**Kick-off: small tracked robot kit for our school courses**

We run robotics courses in schools with our own fleet, and we pay for every repair. We need a palm-sized tracked teaching robot, sold and used as an Arduino kit. Pupils build it with hand tools, without soldering or gluing. Plan for 3,000 kits a year at a production cost of no more than 60 euros each, tooling included.

**Size and driving.** Ready to run, it must fit a storage bay 200 mm long, 200 mm wide and 180 mm high, and weigh no more than 1 kg. It carries 3 N of modules and toy bricks, runs at 0.4 m/s, turns on the spot and climbs a 10° ramp with that load. A charge lasts two hours of lessons. Batteries are swapped by hand.

**Lessons.** It follows black tape 19 mm wide, steers toward light and notices a wall 2 m ahead. It looks 90° to either side without turning its body, and from one side to the other within half a second. It shows simple symbols to the class and obeys a phone 10 m away.

**What it must fit.** Our lessons use Uno R3 controller boards, 68.6 x 53.3 mm with four 3.2 mm holes. Toy bricks need 4.8 mm holes, 8 mm apart.

**Abuse.** Use is indoors and dry, on desks and hard floors. It will hit things at full speed. Allow 15 N at the front, 25 mm above the floor, and 16 N on whatever meets a wall first. Pupils will hold the tracks still, and that must not burn anything out. One switch must stop every drive, and nothing may drive off while a laptop is plugged in for programming.

**Repair.** Drive motors wear out first. A technician should change one in 15 minutes, leaving the opposite side's wheels in place.

Materials, processes and suppliers are open.

**Design reasoning**

I start with the drive. I guess 0.8 kg for the robot, so with 3 N on board it weighs about 11 N. A 10° ramp asks 11 × sin 10° = 1.9 N. Speed and pull both depend on the sprocket. With 20 teeth on an 8 mm chain, one turn moves the robot 160 mm, so 0.4 m/s needs 150 rpm. The pitch radius is 4 / sin 9° = 25.6 mm, and the ramp costs 1.9 / 2 × 25.6 = 24 N mm per side. A 25 mm brushed gearmotor with a 34:1 spur box turns at 150 rpm on 6 V and gives 70 N mm running. At a current limit of 1.5 A it gives 180 N mm, or 7 N of pull per track. That exceeds half the robot's weight, so on most floors a track slips before its motor stalls.

**Two long motors in a narrow body**

Each motor is 55.5 mm long over its tags. Back to back on one axle, they need a chassis at least 2 × 55.5 + 4 = 115 mm wide. The running gear adds 106 mm, and 221 mm doesn't fit the bay. So I lay one motor across each end: the left track is driven at the front and the right one at the rear. The chassis is then 72 mm wide and the robot 178 mm. The right running gear is the left one turned half round, so there are no handed parts.

For the tracks I weigh a link mould of my own against a bought chain. Thirty-eight links a side make 228,000 links a year, each with a pin to press. A chain sold for model tanks avoids that mould and that labour, and a broken link can be replaced, which a moulded rubber band doesn't allow. The pulled chain is 304 mm long. Its path is 2 × 71.6 + 160 = 303.2 mm, so the upper run sags slightly. The idler's axle slides 5 mm in a slot, which takes up 10 mm of chain, more than one link. A serrated nut inside the wall holds itself, so one key sets the track from outside.

The chassis is an upturned tray of 2 mm 5052 aluminium, laser-cut, folded and anodised. A moulded tray would need the largest tool in the kit, and the cost aim rules that out at 3,000 a year. A slot runs from each motor's pilot hole to the wall's lower edge, so the shaft leaves sideways once the wheel is off. Straight down, the front motor would hit the tabs that carry the line sensor. The slots therefore slant 30° toward the middle, and the motor passes the tabs by about 1.6 mm.

**Wheels on a 4 mm shaft**

The shaft has a flat that leaves it 3.5 mm thick, and I don't want ABS bearing on it. A turned brass coupler takes the flat with a set screw and carries the wheel on a hexagon 8 mm across, whose corners have more than twice the shaft's lever. Its bore is 7 mm deep and bottoms on the shaft's end. That puts the sprocket in the idler's plane and keeps the collar 0.6 mm off the motor's screws. Track pull and weight together come to about 7.5 N, 26 mm out from where the flat begins: 195 N mm / 5.2 mm³ = 38 MPa, reversed at each turn, where plain steel endures about 200.

Each sprocket is two ABS mouldings, so that each toothed ring draws straight out of its tool. A dog lets them go together only with their teeth in line, and one M4 screw holds both. The idler is two like halves from one mould, with moulded TPE tyres and two 684 ball bearings. We cement the halves before packing, so pupils glue nothing. A spacer 0.3 mm longer than the distance between the bearing shoulders keeps the axle nut's clamp off the balls.

**A deck high enough to change cells**

Two hours at an estimated 7 W is 14 Wh. Six AA cells of 2 Ah hold 14.4 Wh, with hardly any margin. Two 18650 cells of 2.2 Ah hold 7.4 × 2.2 = 16.3 Wh, and they lie side by side on the chassis. To leave the holder, a cell lifts 16 mm and slides out at the rear. Its top then stands 36.4 mm above the chassis. With 40 mm posts, the screw heads under the deck are at 37.6 mm, so it passes by 1.2 mm; 35 mm posts would block it.

The deck is 4 mm laser-cut acrylic, 94 x 163 mm. It needs no mould, and it insulates. The controller stands on 10 mm pillars, with the motor shield plugged on top and the radio upright above that. Light sensors and head sit on moulded acetal pegs that snap into 4.8 mm holes, and toy-brick half bushes hold them down.

**A face for kerbs, a deck for walls**

The display is a 16 x 8 LED board behind a smoked acrylic plate. The plate hangs from the deck by a hot-bent flange, so that it can spring. Loaded, the robot brings ½ × 1.1 × 0.4² = 0.09 J into a kerb. I estimate that the plate gives 12 mm at 15 N, which absorbs ½ × 15 × 0.012 = 0.09 J. The neck is 42 mm wide and 2 mm thick: 15 × 62.5 / 28 = 33 MPa. Just behind the screws, where screw and peg holes leave 29 mm of the flange, it is 856 N mm / 19.4 mm³ = 44 MPa. The holes' edges see about 1.8 times that, 79 MPa, against about 70 for acrylic.

For distance, simple reflective infrared sensors stop short of 2 m, so I take an ultrasonic module rated for 4 m. Three fixed modules would see ahead and sideways, but one on a 9 g servo also sees between. The servo hangs upside down in a bent acrylic bracket, and its horn is screwed to a small pegged base. The deck then needs only peg holes and a 7 mm hole for a screwdriver, and the servo stays above it. The price is that the head hangs on the spline. With nothing ahead of it, a 16 N bump acts 23.8 mm above the horn: 381 N mm / 7.4 mm³ = 51 MPa at the spline's root. That is close to what acetal bears. On one can the bump also makes 16 × 12.5 = 200 N mm against the servo's 150 at stall, so the head is forced round and its gears may strip.

So the deck runs on under the head and is the bumper. Part-turned, the cans reach 48 mm ahead of the pan axis. The deck's edge lies 54 mm ahead of it, so a wall meets the deck 6 mm before the cans, whichever way the head looks. The push goes into the four nylon posts: 16 × 42 / 4 = 168 N mm each, and 168 / 18.6 mm³ = 9 MPa, against about 40 for damp nylon. The deck hides the face from straight above, but the top row of LEDs can still be seen from 50° up.

**Power, leads and order of work**

The slide switch works the gates of two transistors that feed both motor bridges and the servo's 5 V converter. USB reaches the controller and sensors but not that rail. Each bridge limits its motor to 1.5 A, and a 0.75 A resettable fuse per motor is meant to end a jam. Motor leads pass under a cable tie, so a tug doesn't reach the tags, then through a grommet and a slot in the deck. The battery's plug fits no motor socket. The head's lead has slack for 90° each way.

The battery holder, posts and idlers go on while the chassis is empty. Motors, sprockets, tracks and line sensor follow. The deck is built up separately and set on the posts; controller, shield, leads and cells come last. To change a motor, the technician unplugs its lead, opens the track, removes the sprocket, coupler and two motor screws, and slides the motor out with its tie and lead. At the front, the line sensor comes off first.

**Check against the brief**

- Bay: met. It is 178 mm wide and 163 mm high; the length is 176 mm, or 180 mm with the rear idler set right out. That is more than a palm; the buyer must say whether the bay decides.
- Mass: about 0.8 kg by estimate; to be weighed.
- Speed: 0.4 m/s, met by calculation. Even if 150 rpm is the unloaded speed at 6 V, the cells' 7.4 V make it 185, and the ramp takes only about 13 of that. There are no encoders, so the tracks may drift apart.
- Ramp and turning: the ramp's torque is met, 24 of 70 N mm before track friction. Grip on the ramp, and turning on the spot, are to be tested.
- 3 N load: met, at 3 × 90 / 171 = 1.6 MPa across the deck's front slot; the front edge sags about 0.9 mm.
- Two hours: 16.3 / 7 = 2.3 h, if the 7 W holds; to be tested.
- Cells by hand: met, though the front cell pushes the line sensor's lead aside as it lifts.
- Tape: the outer sensors sit 10.5 mm off centre, just outside the tape's 9.5 mm edges. They hang 5.5 mm above the floor, which is also all the ground clearance. Reading is to be tested.
- Light steering, symbols, wall at 2 m, phone at 10 m: to be tested.
- Head: 90° each way is met, and 180° takes 0.36 s at the servo's 500°/s.
- Uno board: met. Brick holes: met on the chassis and in the deck's rear corners, with two 8 mm apart in each.
- 15 N low down: missed by calculation, at 79 MPa on the holes' edges. The plate must be polycarbonate, which yields there instead of cracking, and then be tested. The 12 mm is a guess, and the energy sum leaves out the motors' push, so a kerb at full speed may pass 15 N.
- 16 N from a wall: met by calculation, as the deck meets the wall before the cans do and its posts see 9 MPa. A bump at full speed may pass 16 N for a moment, so that is to be tested, and so is any false echo from the deck. An edge that juts out above the deck, such as a low shelf, can still strike the head and strip the servo's gears. That stays open: the head needs a guard outside the sensor's beam.
- One switch for every drive: met.
- Laptop plugged in: met only with the switch off. Left on, the cells can still drive the robot away; missed there. Before release, plugging in the USB cable must itself cut every drive, wherever the slide switch stands; pupils can then try their motors only with the cable out. The controller's headers don't tell the shield that a cable is in, so a way to sense it has still to be found.
- Held tracks: limited and fused, but not shown to be safe. A 0.75 A fuse is usually sure to trip only at 1.5 A, the bridges' own limit, so fuse and limit must be matched to the motor's heating, then tested.
- Assembly without solder or glue: met, as the idlers come cemented, the boards and leads soldered, and the chassis with its clinch nuts pressed in.
- Motor in 15 minutes: to be timed. The opposite idler stays on.
- 60 euros: not costed; parts, labour and five moulds must be priced before release. The bought chain, unhanded running gear, shared idler mould and mould-free plates serve it.

The model doesn't yet have the USB cut-off, the polycarbonate plate or the head's guard.

design.py (build123d, millimetres) builds the pieces and their assembly, and ends with product, the parts list, where each made piece names the folder of its shop programs. Its other words: bodies: what moves as one, the first standing still; joins: how the copies of a body hold; joints: a tree, each at 0 in the pose drawn; holds_by: the pair that keeps a setting, or hand, or load; stops: copies that meet at the end of a range; couples: gears, screws, belts and cables; rolls: how it runs on the floor; cables: drawn only; order: each copy with the way it comes from, and how far; show: about six seconds of the product at work; along: threaded on before the wire is fixed; carries: the load of its use; yearly: how many are made in a year; spec: the ratings, loads, sizes and flows of such a product; drives: what moves each axis; tools: tool points with their payload. Part 1 of 3:

FILE: design.py
"""Mini caterpillar tank robot: two link tracks, a panning ultrasonic head and an LED face. The nose points to -y, the left side is +x."""
import functools
import math

from build123d import *


# ---- chassis
CHASSIS_W, CHASSIS_L = 72, 112
CHASSIS_TOP, CHASSIS_BOTTOM = 48.5, 15.5
CHASSIS_T, CHASSIS_R = 2, 2  # sheet and inside bend radius
WALL_CORNER_R, WALL_SEAM = 5, 0.7  # each wall stops this short of the next one's inner face
GRID, BRICK_HOLE, BRICK_AXLE = 8, 4.8, 4.8  # toy brick standard: holes of 4.8 on an 8 mm grid, and cross axles 4.8 over the tips
GRID_COLUMNS, GRID_ROWS, TOP_GRID_Y = 6, 3, -36
GROMMET_HOLE, GROMMET_BORE, GROMMET_FLANGE, GROMMET_Y = 16, 12, (21, 2), 1  # cable way
TAB_X, TAB_W, TAB_DROP, TAB_END, TAB_HOLE_Y = 19, 9, 1, -42, -46  # tabs for the line sensor, which slides off them under the motor
TRACK_SETTING = (1, 4)  # each idler's axle slides so far in and out in its slot: one link's length of take-up
SHAFT_WAY, SHAFT_WAY_ANGLE = 4.4, 30  # a motor's shaft leaves its pilot hole by this slot, so that the idler opposite stays on
CLINCH_SHANK, CLINCH_BODY = (4.2, 0.9), (6.3, 1.5)  # self-clinching nut M3
M2_CLEAR, M3_CLEAR, M4_CLEAR = 2.4, 3.4, 4.3
M3_WASHER, M4_WASHER = (9, 3.2, 0.8), (9, 4.3, 0.8)  # ISO 7093 and ISO 7089
AXLE_NUT_H, AXLE_NUT_FLANGE = 4.6, (10, 0.8)  # its serrations bite in the wall, so that the track is set from outside with one key

# ---- track, a chain that is sold for model tanks; a link's x runs outward from the wheels' middle plane, y from pin to pin, z toward the tread
PITCH, LINKS, TEETH = 8, 38, 20
PITCH_R = PITCH / 2 / math.sin(math.pi / TEETH)
AXLE_Z, WHEELBASE, WHEEL_X = 30, 71.6, 64
LINK_IN, LINK_OUT, RIB_OUT = -19.5, 25, 22.5
KNUCKLE_R, LINK_BORE, LINK_PLAY = 1.7, 1.7, 0.25
RIB_H, RIB_ROOT, RIB_TOP, RIB_END_R = AXLE_Z - PITCH_R, 2.8, 2.2, 3
RIB_NICKS, RIB_NICK = (-8.5, 2, 11.5), (2.6, 0.5)
TIPS = ((-14.7, -11.5), (-5.2, -1.2), (5, 8.4), (16.4, 19.8))  # knuckles that reach into the next link
RIM_W, SHOE_END = 0.8, 6
WINDOW = (TIPS[2][1] + LINK_PLAY + RIM_W, TIPS[3][0] - LINK_PLAY - RIM_W)
FINGER_W, FINGER_L = 0.8, 4.6
HORN_X, HORN_H, HORN_ROOT, HORN_TIP = 6.6, 4.2, (1.8, 3.2), (1.4, 1.8)  # guide horns
PIN_D, PIN_L, PIN_HEAD = 1.5, 41.5, (2.4, 0.6)  # tight in the hinge bar, free in the last link's tips
TIP_BORE_Y = PITCH - (LINK_BORE - PIN_D) / 2  # the pitch is that of the pulled chain, with each pin against the end of its bores
RIB_ARCH, RIB_DIMPLE, RIB_DIMPLE_X = (4, 1.3), (1.6, 0.15), -1.5  # the opening under the rib's outer end, and the ejector's mark

# ---- wheels; their z runs outward from the middle plane
DRAFT = math.tan(math.radians(1))
ROOT_R, TIP_R, TOOTH_ROOT, TOOTH_TIP, VALLEY_R = 23.8, 26.7, 5, 1.4, 1.2
TOOTH_FLANK, TOOTH_SHOULDER_R = 20, 25.7  # the flanks stay steep to beyond the pin circle, and then close to a point
OUTER_RING, INNER_RING = (11.3, 13.7), (-18.9, -16.7)
BARREL_R, BARREL_WALL, SPOKES, SPOKE_W, WINDOW_R, ROOT_FILLET = 17.4, 1.6, 10, 1.6, 1, 0.4
OUTER_BARREL, INNER_BARREL = (4.5, 14.2), (-19.5, -13)
HUB_FACE_R, HUB_FACE_Z, HUB_R, HUB_WELL_D, HUB_WALL = 11, 9.5, 6.8, 10.4, 1.8
HUB_FLOOR, HUB_JOINT, HUB_PLAY = (-3.5, -1.5), -11, 0.2
GATE_X, GATE_RELIEF = -5.4, (2, 0.5)  # the inner hub clears the stub of the outer one's gate
HUB_DOG = (3, 1.8)  # lets the two rings go together only with their teeth in line
BOLT_R, BOLT_D, BOLT_H = 21.5, 1.2, 0.6  # moulded bolt heads
HEX_AF, HEX_PLAY, COLLAR_D, COLLAR_L, COUPLER_L, SET_SCREW_Z = 8, 0.2, 12, 5.5, 21.5, 2.75
COUPLER_THREAD_L, COUPLER_DRILL, COLLAR_CHAMFER, HEX_CHAMFER, BORE_CHAMFER = 9.5, (3.3, 11), 0.4, 0.3, 0.3
IDLER_R, IDLER_HALF, IDLER_LIP_R, IDLER_RIM_R, IDLER_WALL = 23.5, 19, 22, 21, 1.7
TYRE_Z, TYRE_EDGE = (8, 18), 0.6
TYRE_STRETCH = 0.3  # the soft tyre's bore is so much under the rim's radius
IDLER_HUB_R, IDLER_BORE_R, IDLER_BOSS_R, IDLER_BOSS_Z, IDLER_DISH_Z = 6.5, 3.3, 8.5, 15.5, 14.7
IDLER_DIMPLES, IDLER_DIMPLE_R, IDLER_DIMPLE_D = 6, 6.8, 1.4
IDLER_LIP, IDLER_RECESS, IDLER_LIP_PLAY = (4.7, 1.1), 1.7, 0.1  # half-round spigot between the hubs
BEARING_D, BEARING_OD, BEARING_W, BEARING_Z = 4, 9, 4, 5  # ball bearing 684
BEARING_GRIP, SEAT_RIBS, SEAT_RIB_R = 0.15, 9, 0.4  # only these ribs touch the bearing; they crush, and so take up the moulding's scatter
BEARING_FLOAT = 0.3  # the spacer keeps the inboard bearing off its shoulder, so that the axle's nut can't load the balls
SPACER_D, SPACER_BORE, SPACER_CHAMFER = 6, 4.2, 0.3
SHORT_SPACER = 2 * BEARING_Z + BEARING_FLOAT
LONG_SPACER = WHEEL_X - BEARING_Z - BEARING_FLOAT - BEARING_W - M4_WASHER[2] - CHASSIS_W / 2

# ---- 25 mm gear motor
GEARBOX_D, GEARBOX_L, CAN_D, CAN_L = 25, 21, 24.4, 31
MOTOR_BOSS, MOTOR_SCREWS, MOTOR_THREAD, MOTOR_TAGS = (7, 2.5), 17, 5, 18
SHAFT_D, SHAFT_FLAT, SHAFT_L = 4, 3.5, 12
MOTOR_X = CHASSIS_W / 2 - CHASSIS_T
COUPLER_BORE_L = MOTOR_X + SHAFT_L - (WHEEL_X + HUB_FLOOR[0] - COUPLER_L)  # the bore bottoms on the shaft's end, and so sets the sprocket in the idler's plane
TIE_Z, TIE_STRAP, TIE_HEAD = -44, (2.5, 1), (5, 3.6, 4.7)  # a cable tie round the can takes any pull off the tags

# ---- battery holder for two 18650 cells
HOLDER_L, HOLDER_W, HOLDER_H, HOLDER_SIDE, HOLDER_Y = 77, 40, 19, 16, 34.5
HOLDER_WALL, HOLDER_END, HOLDER_FLOOR, CELL_PITCH = 1, 2, 2, 19
CELL_D, CELL_L = 18.4, 69.3  # 18650 with button and protection board
SPRING_FREE = 9  # the conical springs nest flat, and so press on any cell from 65 to 70 long
CELL_Z = HOLDER_FLOOR + CELL_D / 2
HOLDER_LIP, HOLDER_LIP_X = 0.5, 20
HOLDER_SCREWS, HOLDER_SINK = ((-18, -CELL_PITCH / 2), (18, CELL_PITCH / 2)), 0.3  # nylon screws, sunk under the cells

# ---- posts and deck
LONG_POST, SHORT_POST = 40, 10
LONG_POST_AF, SHORT_POST_AF = 5.5, 4.7  # the slim brass pillar clears the solder joint of the controller's SCL pin
POSTS = [(x, y) for x in (-16, 16) for y in (-8.5, 11)]
DECK_W, DECK_FRONT, DECK_REAR, DECK_T, DECK_R = 94, -110, 53, 4, 10  # the front edge is the bumper, ahead of the head's widest sweep
DECK_Z = CHASSIS_TOP + LONG_POST
DECK_TOP = DECK_Z + DECK_T
DECK_BRICK_HOLES = [(side * x, y) for side in (-1, 1) for x, y in ((40, 45), (40, 37))]
DECK_SLOTS = [(0, -20, 30, 11, 0), (0, 22, 18, 8, 0), (41, 17, 24, 6, 90), (34, -32, 12, 7, 0), (-34, -32, 12, 7, 0)]  # x, y, length, width, angle; cable ways
DRIVER_HOLE = 7  # reaches the horn's screw

# ---- face
FACE_Y, FACE_T, FACE_R = -81, 2, 2.5
FACE_W, FACE_BOTTOM, FACE_SHOULDER, FACE_NECK = 75, 15.5, 62, 42
FACE_CORNER_R, FACE_SHOULDER_R = 3, 12
FACE_SCREWS = [(x, -71.5) for x in (-16, 16)]
FACE_FLANGE_END, FACE_PEG_HOLE = -60, 6.2  # the flange keeps its full width, with a long heel behind the screws and holes for the tails of the head's pegs
EYE_X, EYE_Z, EYE_D = 8.5, 65, 3.4
SMILE_R, SMILE_Z, SMILE_ANGLE, SMILE_W = 7.5, 62.5, 56, 1.4  # slot wider than 1 mm
BOARD_T = 1.6
LED_BOARD, LED_SCREWS, LED_HOLE, LED_Z = (72, 32), (68, 28), 2.2, 33.3
LED_PITCH, LED_COLUMNS, LED_ROWS = 4, 16, 8
LED_SOCKET, LED_GAP = (0, 10.8), 1.6

# ---- pegs, light sensors and line sensor
PEG_D, PEG_COLLAR, PEG_AXLE, PEG_ARM, PEG_TAIL = 4.7, (6, 2), 7.8, 1.8, 6.5
PEG_BARB, PEG_BARB_W, PEG_TIP, PEG_SLIT, PEG_SLIT_END = 5.4, 2.8, 4.3, 1.6, 0.7  # each leg bends 0.36 to pass the deck, at about 25 N
BUSH_D, BUSH_WAIST, BUSH_H, BUSH_SCALLOPS, BUSH_SCALLOP = 7.4, 6.2, 4, 6, (1.2, 0.25)  # toy brick half bush
BUSH_PLAY, BUSH_GRIP = 0.1, 0.08  # its cross bore grips two tips of the axle: about 17 N on and off
MODULE_Z = DECK_TOP + PEG_COLLAR[1]
LIGHT_X, LIGHT_Y, LIGHT_PEGS = 34.5, -59, 2 * GRID
LIGHT_W, LIGHT_FRONT, LIGHT_REAR, LIGHT_HOLE = 24, -19, 13, BRICK_AXLE + 0.2
LIGHT_SOCKET, LDR_Y, LDR_LEGS = (0, 7.8), -12, 3.4
LINE_W, LINE_FRONT, LINE_REAR = 50, -6, 21  # about its screws
SOLDER_NUT = (5.6, 2.5)
LINE_SENSORS, LINE_SENSOR_Y, LINE_SOCKET = (-10.5, 0, 10.5), 0, (0, 15.8)
LINE_LEGS, LINE_CLIPS, LINE_PILOT, SENSOR_HOLE, CLIP_HOLE = (2.54, 5.5), 3.8, (-2.45, 4.65), 1, 2.5  # TCRT5000 land pattern, diode toward -y

# ---- head
PAN_Y, PAN_RANGE = -56, 90
BASE_W, BASE_L, BASE_T, BASE_PEGS = 24, 32, 2, (2 * GRID, 3 * GRID)
HORN_SCREWS = [(0, -10), (0, 10), (-6.5, 0), (6.5, 0)]
SERVO_L, SERVO_W, SERVO_EARS, SERVO_EAR_T, SERVO_HOLES, SERVO_EAR_HOLE = 22.8, 12.2, 32.3, 2.5, 27.8, 2  # standard 9 g micro servo
SERVO_NUT = (4, 1.2)  # square nut M2, DIN 562: the servo's case keeps it from turning
SERVO_UP, SERVO_DOWN, SERVO_AXIS, SERVO_COLLAR, SPLINE_D, SPLINE_H = 6.8, 15.9, 6.1, (11.6, 4), 4.8, 3
SERVO_MID = SERVO_AXIS - SERVO_L / 2
SPLINE_TOP = SERVO_UP + SERVO_COLLAR[1] + SPLINE_H
HORN_TOP, HORN_T = SPLINE_TOP + 1.2, 1.5
SERVO_Z = MODULE_Z + BASE_T + HORN_TOP
BRACKET_T, BRACKET_R, BRACKET_W, BRACKET_H, BRACKET_CORNER_R = 2, 2.5, 47, 30.5, 4.5
BRACKET_FRONT, BRACKET_REAR, BRACKET_TAIL = -33.5, 14, 22  # front and rear from the pan axis, and the tail's width
BRACKET_Z = SERVO_Z - SERVO_EAR_T - BRACKET_T
SONAR_Z, SONAR_BOARD, SONAR_SCREWS = 17, (45, 20), (40.6, 16.8)  # HC-SR04 pattern
SONAR_CAN_D, SONAR_CAN_L, SONAR_CAN_PITCH = 16, 12, 25
CRYSTAL, CRYSTAL_Z, SONAR_WINDOW, SONAR_PINS_Z = (10.4, 3.8), -7.2, (10.4, 3.8), 8.4

# ---- controller and shield, in the coordinates of the Arduino Uno R3 standard
ROW = 2.54
UNO_L, UNO_W, UNO_X, UNO_Y = 68.6, 53.3, 36.3, 47.3
UNO_HOLES = [(13.97, 2.54), (15.24, 50.8), (66.04, 7.62), (66.04, 35.56)]
UNO_ROWS = [(30.23, 50.8, 10), (54.61, 50.8, 8), (36.83, 2.54, 8), (57.15, 2.54, 6)]  # middle and pins
UNO_Z = DECK_TOP + SHORT_POST
SMALL_HEAD, LOW_HEAD = (4.5, 1.4), (5.5, 1.3)  # M3 screws: the controller's clear its headers, the deck's lie flat
SOCKET_H, BAR_H, HEADER_PIN, HEADER_OUT, HEADER_TAIL, HEADER_HOLE = 8.5, 2.5, 0.64, 6, 2.3, 1
CONTACT_GAP = HEADER_PIN - 0.04  # a socket's contact springs on its pin
SHIELD_Z = UNO_Z + BOARD_T + SOCKET_H + BAR_H
PH_PITCH, PH_H, PH_PIN_Z, PH_MOUTH, PH_BACK, PLUG_OUT = 2, 5.5, 2.6, 4.4, 1.6, 1.6  # JST PH side-entry sockets
PLUG_GRIP = 0.04
MOTOR_SOCKETS = [(5.3, v) for v in (47.6, 38.2, 28.8, 19.4)]
BATTERY_SOCKET, BATTERY_BODY, BATTERY_MOUTH, BATTERY_PLUG, BATTERY_PLUG_OUT = (6, 7.3), (8, 7, 6.5), 5.2, (5.6, 5.6, 3.4), 2.6  # Molex CLIK-Mate 2.0, which no motor's socket takes
LINE_PORT = (36, 9.6)
SONAR_PORT, LIGHT_PORTS, SPARE_PORT = (20, 43.8), [(32.5, 43.8), (44, 43.8)], (55.5, 43.8)
JUMPER_BLOCKS = [(17, v) for v in (35, 28.6, 21.6, 15.2)]
RADIO_PORT, SERVO_PORT, FACE_PORT = (61, 33), (61, 21), (61, 11)
SWITCH_AT, SWITCH_BODY, SWITCH_LEVER, SWITCH_TRAVEL, SWITCH_PINS = (17.6, 5.5), (12.7, 6.9, 8), (4, 3, 4), 4, 4.7
JUMPER_H, HOUSING_H = 14, 14
SWITCH_HOLE = 1.6
RADIO_W, RADIO_H, RADIO_SLEEVE, SLEEVE_T = 16, 36, (4.6, 33), 0.15
ANTENNA_LEGS, ANTENNA_PITCH, ANTENNA_TRACK, ANTENNA_Z = 10, 1.2, 0.5, (32, 36)
WIRE_D = 1.3

UP = (Align.CENTER, Align.CENTER, Align.MIN)


def block(x0, x1, y0, y1, z0, z1, mode=Mode.ADD):
    """A box between its limits, in the part that is being built."""
    with Locations(((x0 + x1) / 2, (y0 + y1) / 2, (z0 + z1) / 2)):
        Box(abs(x1 - x0), abs(y1 - y0), abs(z1 - z0), mode=mode)


def rod(d, z0, z1, at=((0, 0),), mode=Mode.ADD):
    """Upright cylinders between two heights, in the part that is being built."""
    with Locations(*[(x, y, min(z0, z1)) for x, y in at]):
        Cylinder(d / 2, abs(z1 - z0), align=UP, mode=mode)


def outline(points, plane=Plane.XY):
    """A closed outline; a third number rounds that corner."""
    with BuildSketch(plane) as sketch:
        with BuildLine():
            Polyline(*[p[:2] for p in points], close=True)
        make_face()
        for x, y, radius in [p for p in points if len(p) > 2]:
            fillet(sketch.vertices().sort_by_distance((x, y, 0))[0], radius)
    return sketch.sketch


def both_sides(half):
    """The corners of an outline that is symmetric about x = 0, from those of its +x half."""
    return [*half, *[(-p[0], *p[1:]) for p in reversed(half)]]


def corners(w, h):
    return [(x * w / 2, y * h / 2) for x in (-1, 1) for y in (-1, 1)]


def pin_grid(columns, rows, pitch=ROW):
    return [((i - (columns - 1) / 2) * pitch, (j - (rows - 1) / 2) * pitch) for i in range(columns) for j in range(rows)]


def bend_section(plane, centre, radius, thickness, quadrant):
    """The quarter ring of a square bend; quadrant: the signs of its way from the centre."""
    with BuildSketch(plane) as section:
        with Locations(centre):
            Circle(radius + thickness)
            Circle(radius, mode=Mode.SUBTRACT)
            Rectangle(2 * (radius + thickness), 2 * (radius + thickness), align=[Align.MIN if q > 0 else Align.MAX for q in quadrant], mode=Mode.INTERSECT)
    return section.sketch


# ================================================================ chassis, deck and plates

CHASSIS_BEND = CHASSIS_R + CHASSIS_T
TAB_Z = CHASSIS_BOTTOM - TAB_DROP - CHASSIS_BEND
HOLDER_HOLES = [(x, HOLDER_Y + y) for x, y in HOLDER_SCREWS]


def chassis_top():
    with BuildSketch() as top:
        Rectangle(CHASSIS_W - 2 * CHASSIS_BEND, CHASSIS_L - 2 * CHASSIS_BEND)
        with Locations((0, TOP_GRID_Y)):
            with GridLocations(GRID, GRID, GRID_COLUMNS, GRID_ROWS):
                Circle(BRICK_HOLE / 2, mode=Mode.SUBTRACT)
        with Locations(*POSTS):
            Circle(M3_CLEAR / 2, mode=Mode.SUBTRACT)
        with Locations((0, GROMMET_Y)):
            Circle(GROMMET_HOLE / 2, mode=Mode.SUBTRACT)
    return top.sketch


def chassis_wall(span):
    """A wall as seen from outside, at its true height; it widens under the bend to close the corner."""
    root, half, top = span / 2 - CHASSIS_BEND, span / 2 - CHASSIS_T - WALL_SEAM, CHASSIS_TOP - CHASSIS_BEND
    return outline(both_sides([(root, top), (half, top - CHASSIS_T), (half, CHASSIS_BOTTOM, WALL_CORNER_R)]))


def chassis_side():
    with BuildSketch() as side:
        add(chassis_wall(CHASSIS_L))
        with Locations((-WHEELBASE / 2, AXLE_Z)):
            Circle(MOTOR_BOSS[0] / 2 + 0.15, mode=Mode.SUBTRACT)
            with GridLocations(MOTOR_SCREWS, 0, 2, 1):
                Circle(M3_CLEAR / 2, mode=Mode.SUBTRACT)
            Rectangle(SHAFT_WAY, AXLE_Z, rotation=SHAFT_WAY_ANGLE, align=(Align.CENTER, Align.MAX), mode=Mode.SUBTRACT)
        fillet([v for v in side.vertices() if v.Y < CHASSIS_BOTTOM + 0.01 and abs(v.X) < WHEELBASE / 2], 1)
        with Locations(((WHEELBASE + TRACK_SETTING[1] - TRACK_SETTING[0]) / 2, AXLE_Z)):
            SlotCenterToCenter(sum(TRACK_SETTING), M4_CLEAR, mode=Mode.SUBTRACT)
    return side.sketch


def chassis_end():
    with BuildSketch() as end:
        add(chassis_wall(CHASSIS_W))
        with Locations((0, AXLE_Z)):
            with GridLocations(GRID, GRID, GRID_COLUMNS, GRID_ROWS):
                Circle(BRICK_HOLE / 2, mode=Mode.SUBTRACT)
    return end.sketch


def chassis_tabs():
    root = CHASSIS_BEND - CHASSIS_L / 2
    with BuildSketch() as tabs:
        for x in (-TAB_X, TAB_X):
            add(outline([(x - TAB_W / 2, root), (x + TAB_W / 2, root), (x + TAB_W / 2, TAB_END, 2), (x - TAB_W / 2, TAB_END, 2)]))
            with Locations((x, TAB_HOLE_Y)):
                Circle(M3_CLEAR / 2, mode=Mode.SUBTRACT)
    return tabs.sketch


def make_chassis():
    """Folded tray, open below; z is the height above the floor."""
    flat_x, flat_y, bend_z = CHASSIS_W / 2 - CHASSIS_BEND, CHASSIS_L / 2 - CHASSIS_BEND, CHASSIS_TOP - CHASSIS_BEND
    with BuildPart() as chassis:
        extrude(Plane.XY.offset(CHASSIS_TOP) * chassis_top(), CHASSIS_T, dir=(0, 0, -1))
        for way in (1, -1):
            extrude(bend_section(Plane.XZ, (way * flat_x, bend_z), CHASSIS_R, CHASSIS_T, (way, 1)), flat_y, both=True)
            extrude(bend_section(Plane.YZ, (way * flat_y, bend_z), CHASSIS_R, CHASSIS_T, (way, 1)), flat_x, both=True)
            extrude(Plane((way * CHASSIS_W / 2, 0, 0), (0, way, 0), (way, 0, 0)) * chassis_side(), CHASSIS_T, dir=(-way, 0, 0))
            extrude(Plane((0, way * CHASSIS_L / 2, 0), (-way, 0, 0), (0, way, 0)) * chassis_end(), CHASSIS_T, dir=(0, -way, 0))
            block(way * TAB_X - TAB_W / 2, way * TAB_X + TAB_W / 2, -CHASSIS_L / 2, CHASSIS_T - CHASSIS_L / 2, CHASSIS_BOTTOM - TAB_DROP, CHASSIS_BOTTOM)
            extrude(bend_section(Plane.YZ.offset(way * TAB_X), (-flat_y, CHASSIS_BOTTOM - TAB_DROP), CHASSIS_R, CHASSIS_T, (-1, -1)), TAB_W / 2, both=True)
        extrude(Plane.XY.offset(TAB_Z) * chassis_tabs(), CHASSIS_T, dir=(0, 0, 1))
        rod(CLINCH_SHANK[0], CHASSIS_TOP - CHASSIS_T, CHASSIS_TOP, HOLDER_HOLES, Mode.SUBTRACT)  # drilled for the clinch nuts
    return chassis.part


SHORT_POSTS = [(UNO_X - u, UNO_Y - v) for u, v in UNO_HOLES]
BASE_PEG_PLACES = [(x, PAN_Y + y) for x, y in corners(*BASE_PEGS)]
LIGHT_PEG_PLACES = [(side * LIGHT_X + way * LIGHT_PEGS / 2, LIGHT_Y) for side in (1, -1) for way in (-1, 1)]


def deck_outline():
    with BuildSketch() as deck:
        with Locations((0, (DECK_FRONT + DECK_REAR) / 2)):
            RectangleRounded(DECK_W, DECK_REAR - DECK_FRONT, DECK_R)
        with Locations(*POSTS, *SHORT_POSTS, *FACE_SCREWS):
            Circle(M3_CLEAR / 2, mode=Mode.SUBTRACT)
        with Locations(*BASE_PEG_PLACES, *LIGHT_PEG_PLACES, *DECK_BRICK_HOLES):
            Circle(BRICK_HOLE / 2, mode=Mode.SUBTRACT)
        with Locations((0, PAN_Y)):
            Circle(DRIVER_HOLE / 2, mode=Mode.SUBTRACT)
        for x, y, length, width, angle in DECK_SLOTS:
            with Locations((x, y)):
                SlotOverall(length, width, rotation=angle, mode=Mode.SUBTRACT)
    return deck.sketch


def make_deck():
    with BuildPart() as deck:
        extrude(deck_outline(), DECK_T)
    return deck.part


FACE_BEND_Y, FACE_BEND_Z = FACE_Y + FACE_T + FACE_R, DECK_Z - FACE_T - FACE_R


def face_front():
    with BuildSketch() as front:
        add(outline(both_sides([(FACE_NECK / 2, FACE_BEND_Z), (FACE_W / 2, FACE_SHOULDER, FACE_SHOULDER_R), (FACE_W / 2, FACE_BOTTOM, FACE_CORNER_R)])))
        with Locations(*[(x, LED_Z + z) for x, z in corners(*LED_SCREWS)]):
            Circle(M2_CLEAR / 2, mode=Mode.SUBTRACT)
        with Locations((-EYE_X, EYE_Z), (EYE_X, EYE_Z)):
            Circle(EYE_D / 2, mode=Mode.SUBTRACT)
        with BuildLine(mode=Mode.PRIVATE) as smile:
            CenterArc((0, SMILE_Z), SMILE_R, -90 - SMILE_ANGLE, 2 * SMILE_ANGLE)
        SlotArc(smile.wire(), SMILE_W, mode=Mode.SUBTRACT)
    return front.sketch


def face_flange():
    with BuildSketch() as flange:
        add(outline(both_sides([(FACE_NECK / 2, FACE_BEND_Y), (FACE_NECK / 2, FACE_FLANGE_END, FACE_CORNER_R)])))
        with Locations(*FACE_SCREWS):
            Circle(M3_CLEAR / 2, mode=Mode.SUBTRACT)
        with Locations(*[(x, y) for x, y in BASE_PEG_PLACES if y < FACE_FLANGE_END]):
            Circle(FACE_PEG_HOLE / 2, mode=Mode.SUBTRACT)
    return flange.sketch


def make_face_plate():
    """Smoked plate with a flange that is bent back under the deck; in the robot's coordinates."""
    with BuildPart() as face:
        extrude(Plane.XZ.offset(-FACE_Y) * face_front(), FACE_T, dir=(0, 1, 0))
        extrude(bend_section(Plane.YZ, (FACE_BEND_Y, FACE_BEND_Z), FACE_R, FACE_T, (-1, 1)), FACE_NECK / 2, both=True)
        extrude(Plane.XY.offset(DECK_Z) * face_flange(), FACE_T, dir=(0, 0, -1))
    return face.part


BRACKET_BEND = BRACKET_R + BRACKET_T
SERVO_SCREWS = [(0, SERVO_MID + way * SERVO_HOLES / 2) for way in (-1, 1)]


def bracket_front():
    with BuildSketch() as front:
        add(outline(both_sides([(BRACKET_W / 2, BRACKET_BEND), (BRACKET_W / 2, BRACKET_H, BRACKET_CORNER_R)])))
        with Locations((0, SONAR_Z)):
            with GridLocations(SONAR_CAN_PITCH, 0, 2, 1):
                Circle(SONAR_CAN_D / 2 + 0.35, mode=Mode.SUBTRACT)
            with GridLocations(*SONAR_SCREWS, 2, 2):
                Circle(0.9, mode=Mode.SUBTRACT)  # clears M1.4
            with Locations((0, CRYSTAL_Z)):
                SlotOverall(CRYSTAL[0] + 0.6, CRYSTAL[1] + 0.6, mode=Mode.SUBTRACT)
            with Locations((0, SONAR_PINS_Z)):
                RectangleRounded(*SONAR_WINDOW, 0.4, mode=Mode.SUBTRACT)
    return front.sketch


def bracket_foot():
    root = BRACKET_FRONT + BRACKET_BEND
    with BuildSketch() as foot:
        add(outline(both_sides([(BRACKET_W / 2, root), (BRACKET_W / 2, root + 3, 3), (BRACKET_TAIL / 2, root + 12, 5), (BRACKET_TAIL / 2, BRACKET_REAR, BRACKET_CORNER_R)])))
        with Locations((0, SERVO_MID)):
            RectangleRounded(SERVO_W + 0.5, SERVO_L + 0.5, 0.5, mode=Mode.SUBTRACT)
        with Locations(*SERVO_SCREWS):
            Circle(M2_CLEAR / 2, mode=Mode.SUBTRACT)
    return foot.sketch


def make_head_bracket():
    """The origin lies on the pan axis, on the underside."""
    with BuildPart() as bracket:
        extrude(bracket_foot(), BRACKET_T, dir=(0, 0, 1))
        extrude(bend_section(Plane.YZ, (BRACKET_FRONT + BRACKET_BEND, BRACKET_BEND), BRACKET_R, BRACKET_T, (-1, -1)), BRACKET_W / 2, both=True)
        extrude(Plane.XZ.offset(-BRACKET_FRONT) * bracket_front(), BRACKET_T, dir=(0, 1, 0))
    return bracket.part


def base_outline():
    with BuildSketch() as base:
        RectangleRounded(BASE_W, BASE_L, 1)
        with GridLocations(*BASE_PEGS, 2, 2):
            Circle(BRICK_HOLE / 2 + 0.1, mode=Mode.SUBTRACT)
        Circle(2.5, mode=Mode.SUBTRACT)  # room for the horn's screw
        with Locations(*HORN_SCREWS):
            Circle(0.75, mode=Mode.SUBTRACT)  # clears M1.2
    return base.sketch


def make_head_base():
    with BuildPart() as base:
        extrude(base_outline(), BASE_T)
    return base.part


# ================================================================ track

NOTCH_R = KNUCKLE_R + LINK_PLAY


def track_link():
    """One link with the pin of its hinge bar."""
    with BuildPart() as link:
        with BuildSketch(Plane.YZ.offset(LINK_IN)):  # hinge bar with its cross rib
            Polygon((-RIB_ROOT / 2, 0), (RIB_ROOT / 2, 0), (RIB_TOP / 2, RIB_H), (-RIB_TOP / 2, RIB_H), align=None)
            Circle(RIB_H, mode=Mode.INTERSECT)
            Circle(KNUCKLE_R)
        extrude(amount=RIB_OUT - LINK_IN)
        crown = [(LINK_IN, -RIB_H), (RIB_OUT, -RIB_H), (RIB_OUT, RIB_H + 0.1, RIB_END_R), (LINK_IN, RIB_H + 0.1, RIB_END_R - 1)]
        extrude(outline(crown, Plane.XZ), PITCH, both=True, mode=Mode.INTERSECT)
        for x in RIB_NICKS:
            block(x - RIB_NICK[0] / 2, x + RIB_NICK[0] / 2, -RIB_ROOT, RIB_ROOT, RIB_H - RIB_NICK[1], RIB_H + 1, Mode.SUBTRACT)
        rod(RIB_DIMPLE[0], RIB_H - RIB_DIMPLE[1] - 0.1, RIB_H + 1, [(RIB_DIMPLE_X, 0)], Mode.SUBTRACT)
        end, top = TIPS[3][1] + LINK_PLAY, KNUCKLE_R + RIB_ARCH[1]
        extrude(outline([(end - RIB_ARCH[0], 0), (end, 0), (end, top, 1), (end - RIB_ARCH[0], top, 1)], Plane.XZ), PITCH, both=True, mode=Mode.SUBTRACT)
        flank = LINK_PLAY + RIM_W
        block(TIPS[0][0] - flank, WINDOW[0], 0, SHOE_END, -KNUCKLE_R, 0)  # shoe, either side of the sprocket's window
        block(WINDOW[1], RIB_OUT, 0, SHOE_END, -KNUCKLE_R, 0)
        block(RIB_OUT, LINK_OUT, NOTCH_R, SHOE_END, -KNUCKLE_R, 0)  # outer tab
        block(TIPS[3][1], LINK_OUT, NOTCH_R, SHOE_END, 0, RIM_W)  # its rim
        block(TIPS[3][1], LINK_OUT - RIM_W, NOTCH_R + RIM_W, SHOE_END - RIM_W, 0, RIM_W, Mode.SUBTRACT)
        for (_, x0), (x1, _) in zip(TIPS[:2], TIPS[1:3]):  # low ribs between the trapezoids
            block(x0, x1, SHOE_END - RIM_W, SHOE_END, 0, RIM_W)
        for x0, x1 in TIPS:
            with BuildSketch():  # rimmed trapezoid
                Polygon((x0 - flank, 0), (x1 + flank, 0), (x1 + flank, NOTCH_R), (x1, SHOE_END), (x0, SHOE_END), (x0 - flank, NOTCH_R), align=None)
                Polygon((x0 - LINK_PLAY, 0), (x1 + LINK_PLAY, 0), (x1 + LINK_PLAY, NOTCH_R), (x1 - RIM_W, SHOE_END), (x0 + RIM_W, SHOE_END), (x0 - LINK_PLAY, NOTCH_R), align=None, mode=Mode.SUBTRACT)
            extrude(amount=KNUCKLE_R)
            with BuildSketch(Plane.YZ.offset(x0)):  # its tip is a knuckle of the next hinge
                with Locations((PITCH, 0)):
                    Circle(KNUCKLE_R)
                    Rectangle(PITCH - SHOE_END, 2 * KNUCKLE_R, align=(Align.MAX, Align.CENTER))
            extrude(amount=x1 - x0)
            block(x0 - LINK_PLAY, x1 + LINK_PLAY, -NOTCH_R, NOTCH_R, -NOTCH_R, NOTCH_R, Mode.SUBTRACT)  # room for the last link's tip
        block(TIPS[2][1], TIPS[2][1] + FINGER_L, (PITCH - FINGER_W) / 2, (PITCH + FINGER_W) / 2, KNUCKLE_R, KNUCKLE_R + FINGER_W)  # finger over the window, clear of the teeth
        for x in (-HORN_X, HORN_X):  # guide horns
            for z, size in ((-KNUCKLE_R, HORN_ROOT), (-KNUCKLE_R - HORN_H, HORN_TIP)):
                with BuildSketch(Plane.XY.offset(z)):
                    with Locations((x, PITCH / 2)):
                        Rectangle(*size)
            loft()
        with Locations((0, TIP_BORE_Y, 0)):
            Cylinder(LINK_BORE / 2, 2 * LINK_OUT, rotation=(0, 90, 0), mode=Mode.SUBTRACT)
        with Locations(Location((RIB_OUT, 0, 0), (0, 90, 0))):
            rod(PIN_D, -PIN_L, 0)
            rod(PIN_HEAD[0], 0, PIN_HEAD[1])
    return link.part


def track_point(s, sag):
    """The point (y, z) at length s along the left track's pin line: from under the sprocket up round it, along the sagging run, round the idler and back."""
    hollow = WHEELBASE / 2 / math.sin(sag) - PITCH_R
    wrap, run = PITCH_R * (math.pi + sag), 2 * hollow * sag
    if s < wrap:
        return -WHEELBASE / 2 - PITCH_R * math.sin(s / PITCH_R), AXLE_Z - PITCH_R * math.cos(s / PITCH_R)
    if s < wrap + run:
        turn = (s - wrap) / hollow - sag
        return hollow * math.sin(turn), AXLE_Z + (PITCH_R + hollow) * math.cos(sag) - hollow * math.cos(turn)
    if s < 2 * wrap + run:
        turn = (s - wrap - run) / PITCH_R - sag
        return WHEELBASE / 2 + PITCH_R * math.sin(turn), AXLE_Z + PITCH_R * math.cos(turn)
    return WHEELBASE / 2 - (s - 2 * wrap - run), AXLE_Z - PITCH_R


def track_pins():
    """The pins, one pitch apart; the upper run sags until the loop closes."""
    def walk(sag):
        s, pins = 0, [track_point(0, sag)]
        for _ in range(LINKS):
            for _ in range(6):
                s += PITCH - math.dist(pins[-1], track_point(s, sag))
            pins.append(track_point(s, sag))
        return pins

    low, high = 0.01, 0.6
    for _ in range(40):
        middle = (low + high) / 2
        low, high = (middle, high) if walk(middle)[-1][0] < -WHEELBASE / 2 else (low, middle)
    return walk(low)


def make_track():
    """The closed loop as it lies round the left wheels, with their middle plane on x = 0."""
    link, pins = track_link(), track_pins()
    return Compound([Pos(0, *a) * Rot(math.degrees(math.atan2(b[1] - a[1], b[0] - a[0])), 0, 0) * link for a, b in zip(pins, pins[1:])])


# ================================================================ wheels

def toothed_ring(z):
    with BuildSketch(Plane.XY.offset(z)) as ring:
        Circle(ROOT_R)
        foot = ROOT_R - 0.3
        shoulder = TOOTH_ROOT / 2 - (TOOTH_SHOULDER_R - foot) * math.tan(math.radians(TOOTH_FLANK))
        tooth = outline(both_sides([(TOOTH_ROOT / 2, foot), (shoulder, TOOTH_SHOULDER_R, 2.5), (TOOTH_TIP / 2, TIP_R, 0.6)]))
        with PolarLocations(0, TEETH, 180 / TEETH - 90):
            add(tooth)
        fillet([v for v in ring.vertices() if abs(math.hypot(v.X, v.Y) - ROOT_R) < 0.01 and abs(v.Y) > 0.01], VALLEY_R)
        Circle(BARREL_R + BARREL_WALL + 1, mode=Mode.SUBTRACT)
    return ring.sketch


def barrel(span, ring):
    """Section of the drum that carries a toothed ring; its outside draws both ways from the ring."""
    (z0, z1), outer = span, BARREL_R + BARREL_WALL
    return outline([(BARREL_R + 0.2, z0), (outer - (ring[0] - z0) * DRAFT, z0), (outer, ring[0], ROOT_FILLET), (outer + 1.5, ring[0]), (outer + 1.5, ring[1]), (outer, ring[1], ROOT_FILLET),
                    (outer - (z1 - ring[1]) * DRAFT, z1), (BARREL_R + 0.2 + (z1 - z0) * DRAFT, z1)], Plane.XZ)


def spoke_windows(hub_r, span):
    """The openings between the spokes; they widen upward by the draft."""
    (z0, z1), wider = span, (span[1] - span[0]) * DRAFT
    with BuildSketch(Plane.XY.offset(z1)) as mouths:
        Circle(BARREL_R + wider)
        Circle(hub_r - wider, mode=Mode.SUBTRACT)
        with PolarLocations(BARREL_R, SPOKES, 180 / SPOKES):
            Rectangle(2 * BARREL_R - 2, SPOKE_W - 2 * wider, mode=Mode.SUBTRACT)
        fillet(mouths.vertices(), WINDOW_R)
    return [extrude(mouth, z1 - z0, dir=(0, 0, -1), taper=1, mode=Mode.PRIVATE) for mouth in mouths.sketch.faces()]


def hex_socket(tight_z, open_z):
    """The coupler's hexagon with its play, widening toward open_z by half a degree."""
    with BuildPart() as socket:
        for z, more in ((tight_z, 0), (open_z, abs(open_z - tight_z) * DRAFT * 0.6)):
            with BuildSketch(Plane.XY.offset(z)):
                RegularPolygon((HEX_AF + HEX_PLAY) / 2 + more, 6, major_radius=False, rotation=30)
        loft()
    return socket.part


def make_outer_sprocket():
    (low, high), well, face_back = OUTER_BARREL, HUB_WELL_D / 2, HUB_FACE_Z - HUB_WALL
    hub = [(M4_CLEAR / 2 + 0.1, HUB_FLOOR[1]), (well - (HUB_FACE_Z - HUB_FLOOR[1]) * DRAFT, HUB_FLOOR[1], ROOT_FILLET), (well, HUB_FACE_Z), (HUB_FACE_R, HUB_FACE_Z, 0.6),
           (HUB_FACE_R + (HUB_FACE_Z - low) * DRAFT, low), (HUB_FACE_R - BARREL_WALL, low), (HUB_FACE_R - BARREL_WALL - 0.1, face_back, 0.5), (HUB_R + 0.1, face_back, 0.5),
           (HUB_R + 0.1 - (face_back - HUB_JOINT) * DRAFT, HUB_JOINT), (M4_CLEAR / 2 + 0.1, HUB_JOINT)]
    with BuildPart() as sprocket:
        revolve(outline(hub, Plane.XZ), Axis.Z)
        add(hex_socket(HUB_FLOOR[0], HUB_JOINT), mode=Mode.SUBTRACT)
        block(0, HUB_R + 1, -HUB_DOG[0] / 2 - HUB_PLAY, HUB_DOG[0] / 2 + HUB_PLAY, HUB_JOINT, HUB_JOINT + HUB_DOG[1] + HUB_PLAY, Mode.SUBTRACT)
        revolve(barrel(OUTER_BARREL, OUTER_RING), Axis.Z)
        extrude(toothed_ring(OUTER_RING[0]), OUTER_RING[1] - OUTER_RING[0])
        with Locations((0, 0, OUTER_RING[1])):
            with PolarLocations(BOLT_R, TEETH, 180 / TEETH):
                Cylinder(BOLT_D / 2, BOLT_H, align=UP)
        inner, outer = HUB_FACE_R - 0.8, BARREL_R + 0.8  # the spokes sweep down from the ring to the sunken hub
        revolve(outline([(inner, low), (outer, low), (outer, OUTER_RING[1]), (BARREL_R - 2.4, HUB_FACE_Z + 1, 6), (inner, HUB_FACE_Z - 0.8)], Plane.XZ), Axis.Z)
        add(spoke_windows(HUB_FACE_R + 0.3, OUTER_BARREL), mode=Mode.SUBTRACT)
    return sprocket.part


def make_inner_sprocket():
    (low, high), top = INNER_BARREL, HUB_JOINT - HUB_PLAY
    with BuildPart() as sprocket:
        revolve(outline([(0, low), (HUB_R, low), (HUB_R - (top - low) * DRAFT, top), (0, top)], Plane.XZ), Axis.Z)
        block(0, HUB_R - 0.5, -HUB_DOG[0] / 2, HUB_DOG[0] / 2, top, top + HUB_DOG[1])
        add(hex_socket(top + HUB_DOG[1], low), mode=Mode.SUBTRACT)
        block(-HUB_R, 0, -GATE_RELIEF[0], GATE_RELIEF[0], top - GATE_RELIEF[1], top, Mode.SUBTRACT)
        revolve(barrel(INNER_BARREL, INNER_RING), Axis.Z)
        extrude(toothed_ring(INNER_RING[0]), INNER_RING[1] - INNER_RING[0])
        revolve(outline([(HUB_R - 0.8, low), (BARREL_R + 0.8, low), (BARREL_R + 0.8, high - 1), (HUB_R - 0.8, high - 1)], Plane.XZ), Axis.Z)
        add(spoke_windows(HUB_R + 0.2, INNER_BARREL), mode=Mode.SUBTRACT)
    return sprocket.part


def make_coupler():
    """The collar's outer end lies on z = 0. Bored 4 to a flat floor for the motor's shaft there, tapped M4 from the other end."""
    drill_d, drill_l = COUPLER_DRILL
    with BuildPart() as coupler:
        Cylinder(COLLAR_D / 2, COLLAR_L, align=UP)
        chamfer(coupler.edges().sort_by(Axis.Z)[0], COLLAR_CHAMFER)
        with BuildSketch(Plane.XY.offset(COLLAR_L)):
            RegularPolygon(HEX_AF / 2, 6, major_radius=False, rotation=30)
        extrude(amount=COUPLER_L - COLLAR_L)
        revolve(outline([(HEX_AF / 2 - HEX_CHAMFER, COUPLER_L), (COLLAR_D / 2, COUPLER_L), (COLLAR_D / 2, COUPLER_L - (COLLAR_D - HEX_AF) / 2 - HEX_CHAMFER)], Plane.XZ), Axis.Z, mode=Mode.SUBTRACT)
        rod(SHAFT_D, 0, COUPLER_BORE_L, mode=Mode.SUBTRACT)
        rod(4, COUPLER_L - COUPLER_THREAD_L, COUPLER_L, mode=Mode.SUBTRACT)
        rod(drill_d, COUPLER_L - drill_l, COUPLER_L, mode=Mode.SUBTRACT)
        Cone(SHAFT_D / 2 + BORE_CHAMFER, SHAFT_D / 2, BORE_CHAMFER, align=UP, mode=Mode.SUBTRACT)
        with Locations(Location((0, 0, SET_SCREW_Z), (0, -90, 0))):
            Cylinder(1.5, COLLAR_D, align=UP, mode=Mode.SUBTRACT)  # tapped M3
    return coupler.part


def rim_radius(z):
    """The idler's rim, over which the tyre is stretched."""
    return IDLER_RIM_R - (TYRE_Z[1] - z) * DRAFT


def make_idler_half():
    seat, seat_top, shoulder = BEARING_OD / 2 + 0.1, BEARING_Z + BEARING_W, BEARING_OD / 2 - 0.7
    rim_in, dish_top = IDLER_RIM_R - IDLER_WALL, IDLER_HALF - 1
    section = [(IDLER_BORE_R, 0), (IDLER_BORE_R + 0.1, BEARING_Z - 0.4), (shoulder, BEARING_Z - 0.4), (shoulder, BEARING_Z), (seat, BEARING_Z),
               (seat + (IDLER_BOSS_Z - BEARING_Z) * DRAFT, IDLER_BOSS_Z), (IDLER_BOSS_R, IDLER_BOSS_Z), (IDLER_BOSS_R + 0.3, IDLER_DISH_Z, ROOT_FILLET), (rim_in, dish_top), (rim_in + 0.8, IDLER_HALF),
               (IDLER_LIP_R, IDLER_HALF, 0.4), (IDLER_LIP_R, TYRE_Z[1]), (IDLER_RIM_R, TYRE_Z[1], ROOT_FILLET), (rim_radius(TYRE_Z[0]), TYRE_Z[0]), (rim_in + 0.15, TYRE_Z[0]),
               (rim_in, dish_top - IDLER_WALL, 0.6), (IDLER_BOSS_R, IDLER_DISH_Z - IDLER_WALL), (IDLER_HUB_R, IDLER_DISH_Z - IDLER_WALL, 0.6), (IDLER_HUB_R - 0.25, 0)]
    lip_r, lip_h = IDLER_LIP
    with BuildPart() as half:
        revolve(outline(section, Plane.XZ), Axis.Z)
        with PolarLocations((BEARING_OD - BEARING_GRIP) / 2 + SEAT_RIB_R, SEAT_RIBS):
            rod(2 * SEAT_RIB_R, BEARING_Z, seat_top - 0.4)
            with Locations((0, 0, seat_top - 0.4)):  # lead-in
                Cone(SEAT_RIB_R, 0.1, 1, align=UP)
        with Locations((0, 0, IDLER_BOSS_Z)):
            with PolarLocations(IDLER_DIMPLE_R, IDLER_DIMPLES):
                Hole(IDLER_DIMPLE_D / 2, 1)
        with BuildSketch():
            Circle(lip_r)
            Circle(IDLER_BORE_R, mode=Mode.SUBTRACT)
            split(bisect_by=Plane.YZ.offset(2 * IDLER_LIP_PLAY))
        extrude(amount=-lip_h)
        with BuildSketch():
            Circle(lip_r + IDLER_LIP_PLAY)
            split(bisect_by=Plane.YZ, keep=Keep.BOTTOM)
        extrude(amount=IDLER_RECESS, mode=Mode.SUBTRACT)
    return half.part

def make_idler_tyre():
    z0, z1 = TYRE_Z
    section = [(rim_radius(z0) - TYRE_STRETCH, z0), (IDLER_R - (z1 - z0) * DRAFT * 0.6, z0, TYRE_EDGE), (IDLER_R, z1 - TYRE_EDGE), (IDLER_R - TYRE_EDGE, z1), (rim_radius(z1) - TYRE_STRETCH, z1, TYRE_EDGE)]
    with BuildPart() as tyre:
        revolve(outline(section, Plane.XZ), Axis.Z)
    return tyre.part


def spacer(length):
    with BuildPart() as tube:
        Cylinder(SPACER_D / 2, length, align=UP)
        chamfer(tube.edges().filter_by(GeomType.CIRCLE), SPACER_CHAMFER)
        Hole(SPACER_BORE / 2)
    return tube.part


def make_long_spacer():
    return spacer(LONG_SPACER)


def make_short_spacer():
    return spacer(SHORT_SPACER)


# ================================================================ pegs

def axle_cross(arm, across):
    """Toy brick axle: a cross of 1.8 in a circle of 4.8."""
    with BuildSketch() as cross:
        Rectangle(across, arm)
        Rectangle(arm, across)
        fillet(cross.vertices().sort_by_distance((0, 0, 0))[:4], 0.3)
        Circle(across / 2, mode=Mode.INTERSECT)
    return cross.sketch


def make_peg():
    """The collar stands on the deck at z = 0; the split tail snaps behind the deck, for which a stock brick pin is twice too long."""
    (collar_d, collar_h), catch = PEG_COLLAR, -DECK_T - 0.1
    section = [(0, -PEG_TAIL), (PEG_TIP / 2, -PEG_TAIL), (PEG_BARB / 2, catch - 0.7), (PEG_BARB / 2, catch - 0.2), (PEG_D / 2, catch), (PEG_D / 2, 0), (collar_d / 2, 0), (collar_d / 2, collar_h), (0, collar_h)]
    top = collar_h + PEG_AXLE
    with BuildPart() as peg:
        extrude(Plane.XY.offset(collar_h) * axle_cross(PEG_ARM, BRICK_AXLE), PEG_AXLE)
        revolve(outline([(0, 0), (BRICK_AXLE / 2 + 0.1, 0), (BRICK_AXLE / 2 + 0.1, top, 1.2), (0, top)], Plane.XZ), Axis.Z, mode=Mode.INTERSECT)
        revolve(outline(section, Plane.XZ), Axis.Z)
        with BuildSketch(Plane.XZ):
            with Locations((0, -PEG_TAIL)):
                SlotOverall(2 * (PEG_TAIL + PEG_SLIT_END), PEG_SLIT, rotation=90)
        extrude(amount=collar_d, both=True, mode=Mode.SUBTRACT)
        for way in (-1, 1):  # the barbs are trimmed where the legs don't spring
            block(-collar_d, collar_d, way * PEG_BARB_W / 2, way * collar_d, -PEG_TAIL, catch, Mode.SUBTRACT)
    return peg.part


def make_bush():
    section = [(0, 0), (BUSH_D / 2, 0, 0.4), (BUSH_D / 2, 1, 0.3), (BUSH_WAIST / 2, BUSH_H / 2, 1), (BUSH_D / 2, BUSH_H - 1, 0.3), (BUSH_D / 2, BUSH_H, 0.4), (0, BUSH_H)]
    radius, depth = BUSH_SCALLOP
    with BuildPart() as bush:
        revolve(outline(section, Plane.XZ), Axis.Z)
        with PolarLocations(BUSH_D / 2 + radius - depth, BUSH_SCALLOPS, 180 / BUSH_SCALLOPS):
            rod(2 * radius, 0, BUSH_H, mode=Mode.SUBTRACT)
        extrude(axle_cross(PEG_ARM + BUSH_PLAY, BRICK_AXLE - BUSH_GRIP), BUSH_H, mode=Mode.SUBTRACT)
        Box(PEG_ARM + BUSH_PLAY, BRICK_AXLE + BUSH_PLAY, BUSH_H, align=UP, mode=Mode.SUBTRACT)  # two tips run free, so that the ring can spring oval
    return bush.part


# ================================================================ circuit boards, bare

def header_holes(at, columns, rows):
    return [(at[0] + x, at[1] + y) for x, y in pin_grid(columns, rows)]


def make_shield_board():
    holes = [h for u, v, n in UNO_ROWS for h in header_holes((u, v), n, 1)] + [h for at in JUMPER_BLOCKS for h in header_holes(at, 2, 2)]
    holes += header_holes(RADIO_PORT, 1, 4) + header_holes(SERVO_PORT, 3, 3) + header_holes(FACE_PORT, 4, 1)
    with BuildPart() as board:
        with BuildSketch():
            with Locations((UNO_L / 2, UNO_W / 2)):
                RectangleRounded(UNO_L, UNO_W, 2)
            with Locations(*holes):
                Circle(HEADER_HOLE / 2, mode=Mode.SUBTRACT)
            with Locations(SWITCH_AT):
                with GridLocations(SWITCH_PINS, 0, 3, 1):
                    Circle(SWITCH_HOLE / 2, mode=Mode.SUBTRACT)
        extrude(amount=BOARD_T)
    return board.part


def make_led_board():
    with BuildPart() as board:
        with BuildSketch():
            RectangleRounded(*LED_BOARD, 1.5)
            with GridLocations(*LED_SCREWS, 2, 2):
                Circle(LED_HOLE / 2, mode=Mode.SUBTRACT)
        extrude(amount=BOARD_T)
    return board.part


def make_light_board():
    with BuildPart() as board:
        with BuildSketch():
            with Locations((0, (LIGHT_FRONT + LIGHT_REAR) / 2)):
                RectangleRounded(LIGHT_W, LIGHT_REAR - LIGHT_FRONT, 1)
            with GridLocations(LIGHT_PEGS, 0, 2, 1):
                Circle(LIGHT_HOLE / 2, mode=Mode.SUBTRACT)
            with Locations((-LDR_LEGS / 2, LDR_Y), (LDR_LEGS / 2, LDR_Y)):
                Circle(0.4, mode=Mode.SUBTRACT)
        extrude(amount=BOARD_T)
    return board.part


def make_line_board():
    with BuildPart() as board:
        with BuildSketch():
            with Locations((0, (LINE_FRONT + LINE_REAR) / 2)):
                RectangleRounded(LINE_W, LINE_REAR - LINE_FRONT, 2)
            with GridLocations(2 * TAB_X, 0, 2, 1):
                Circle(1.6, mode=Mode.SUBTRACT)
            with Locations(*[(x, LINE_SENSOR_Y) for x in LINE_SENSORS]):
                with Locations(*corners(*LINE_LEGS), LINE_PILOT):
                    Circle(SENSOR_HOLE / 2, mode=Mode.SUBTRACT)
                with GridLocations(LINE_CLIPS, 0, 2, 1):
                    Circle(CLIP_HOLE / 2, mode=Mode.SUBTRACT)
        extrude(amount=BOARD_T)
    return board.part


# ================================================================ bought units

def make_gear_motor():
    """Face on z = 0, shaft toward +z."""
    back = -GEARBOX_L - CAN_L
    with BuildPart() as motor:
        rod(GEARBOX_D, -GEARBOX_L, 0)
        rod(CAN_D, back, -GEARBOX_L)
        chamfer(motor.edges().sort_by(Axis.Z)[0], 0.8)
        rod(MOTOR_BOSS[0], 0, MOTOR_BOSS[1])
        rod(6.4, back - 2, back)
        for y in (-MOTOR_TAGS / 2, MOTOR_TAGS / 2):  # solder tags
            block(-1, 1, y - 0.2, y + 0.2, back - 3.5, back)
        rod(SHAFT_D + 0.04, -8, MOTOR_BOSS[1], mode=Mode.SUBTRACT)
        rod(3, -MOTOR_THREAD, 0, pin_grid(1, 2, MOTOR_SCREWS), Mode.SUBTRACT)
    return motor.part


def make_motor_shaft():
    with BuildPart() as shaft:
        rod(SHAFT_D - 0.02, -8, SHAFT_L)
        chamfer(shaft.edges().sort_by(Axis.Z)[-1], 0.3)
        block(-SHAFT_D, SHAFT_D / 2 - SHAFT_FLAT, -SHAFT_D, SHAFT_D, MOTOR_BOSS[1] + 1.5, SHAFT_L, Mode.SUBTRACT)
    return shaft.part


def make_motor_tie():
    """Round the motor's can and the two wires that lie on it; in the motor's coordinates, about z = 0."""
    (width, thick), (head_l, head_h, head_w), r = TIE_STRAP, TIE_HEAD, CAN_D / 2
    slant = math.acos(r / (r + 2 * WIRE_D))

    def loop(more):
        with BuildSketch() as sketch:
            Circle(r + more)
            x, y, ridge = (r + more) * math.cos(slant), (r + more) * math.sin(slant), r + WIRE_D + 0.2 + more
            add(outline([(-x, -y), (-x, y), (-ridge, y - (ridge - x) / math.tan(slant)), (-ridge, (ridge - x) / math.tan(slant) - y)]))
        return sketch.sketch

    with BuildPart() as tie:
        extrude(loop(thick), width / 2, both=True)
        block(-head_l / 2, head_l / 2, r, r + head_h, -head_w / 2, head_w / 2)
        extrude(loop(0), head_w, both=True, mode=Mode.SUBTRACT)
    return tie.part


def make_grommet():
    """The sheet's top lies on z = 0."""
    flange_d, flange_h = GROMMET_FLANGE
    with BuildPart() as grommet:
        with Locations((0, 0, flange_h / 2), (0, 0, -CHASSIS_T - flange_h / 2)):
            Cylinder(flange_d / 2, flange_h)
        fillet(grommet.edges().filter_by(GeomType.CIRCLE), 0.4 * flange_h)
        rod(GROMMET_HOLE, -CHASSIS_T, 0)
        rod(GROMMET_BORE, -CHASSIS_T - flange_h, flange_h, mode=Mode.SUBTRACT)
    return grommet.part


def make_clinch_nut():
    with BuildPart() as clinch:
        rod(CLINCH_BODY[0], 0, CLINCH_BODY[1])
        rod(CLINCH_SHANK[0], -CLINCH_SHANK[1], 0)
        rod(3, -CLINCH_SHANK[1], CLINCH_BODY[1], mode=Mode.SUBTRACT)
    return clinch.part


def make_bearing_inner_ring():
    return ring(5.6, BEARING_D, BEARING_W)


def make_bearing_outer_ring():
    with BuildPart() as race:
        Cylinder(BEARING_OD / 2, BEARING_W, align=UP)
        Hole(2.85)
        for z in (0, BEARING_W - 0.3):  # sunken shields
            rod(7.6, z, z + 0.3, mode=Mode.SUBTRACT)
    return race.part


CELL_ROWS = [(-CELL_PITCH / 2, -1), (CELL_PITCH / 2, 1)]  # y, and the way that the plus pole points
CONTACT_X = HOLDER_L / 2 - HOLDER_END
CELL_PLUS, SPRING_SEAT = CONTACT_X - 0.8, 0.4


def make_battery_holder():
    with BuildPart() as tray:
        extrude(outline(both_sides([(HOLDER_W / 2, 0), (HOLDER_W / 2, HOLDER_H, 3)]), Plane.YZ), HOLDER_L / 2, both=True)
        block(-CONTACT_X, CONTACT_X, HOLDER_WALL - HOLDER_W / 2, HOLDER_W / 2 - HOLDER_WALL, HOLDER_FLOOR, HOLDER_H, Mode.SUBTRACT)
        block(-CONTACT_X, CONTACT_X, -HOLDER_W, HOLDER_W, HOLDER_SIDE, HOLDER_H, Mode.SUBTRACT)
        with BuildSketch(Plane.XZ):  # finger dips and wire notches
            with Locations((0, HOLDER_SIDE)):
                RectangleRounded(26, 9, 2)
                with GridLocations(HOLDER_L - 15, 0, 2, 1):
                    SlotOverall(7, 4, rotation=90)
        extrude(amount=HOLDER_W, both=True, mode=Mode.SUBTRACT)
        block(-12, 12, -0.5, 0.5, HOLDER_FLOOR, HOLDER_FLOOR + 4)  # rib between the cells
        for way in (-1, 1):  # lips that the cells snap under
            wall, lip = way * (HOLDER_W / 2 - HOLDER_WALL), way * (CELL_PITCH / 2 + CELL_D / 2 - HOLDER_LIP)
            for x in (-HOLDER_LIP_X, HOLDER_LIP_X):
                extrude(outline([(wall, CELL_Z + 1.8), (lip, CELL_Z + 3.4), (wall, HOLDER_SIDE)], Plane.YZ.offset(x)), 5, both=True)
        for way in (-1, 1):
            with BuildSketch(Plane.YZ.offset(way * HOLDER_L / 2)):
                with Locations(*[(y, CELL_Z) for y, _ in CELL_ROWS]):
                    Circle(3.8)
                with Locations((0, CELL_Z - 3)):
                    Rectangle(1.6, 8)
            extrude(amount=-way, mode=Mode.SUBTRACT)
        with Locations(*[(0, y, CELL_Z) for y, _ in CELL_ROWS]):
            Cylinder(1.25, HOLDER_L, rotation=(0, 90, 0), mode=Mode.SUBTRACT)
        with Locations(*[(x, y, HOLDER_FLOOR - HOLDER_SINK) for x, y in HOLDER_SCREWS]):
            CounterSinkHole(1.6, 3.36, HOLDER_FLOOR, 90)
    return tray.part


def make_battery_contacts():
    """A button and a spring plate for each cell, on hollow rivets; the strap that puts the cells in series carries its own plate."""
    with BuildPart() as contacts:
        for y, plus in CELL_ROWS:
            for way in (-1, 1):
                with Locations(Location((way * CONTACT_X, y, CELL_Z), (0, 90 * way, 0))):
                    rod(6 if way == plus else 11, CELL_PLUS - CONTACT_X if way == plus else -SPRING_SEAT, 0)
                    if way == 1 or way == plus:
                        rod(2.5, 0, HOLDER_END - 1)
                        rod(4.4, HOLDER_END - 1, HOLDER_END - 0.3)
                        rod(1.8, 0, HOLDER_END, mode=Mode.SUBTRACT)
        block(-CONTACT_X, 0.3 - CONTACT_X, -CELL_PITCH / 2, CELL_PITCH / 2, CELL_Z - 1.5, CELL_Z + 1.5)
    return contacts.part
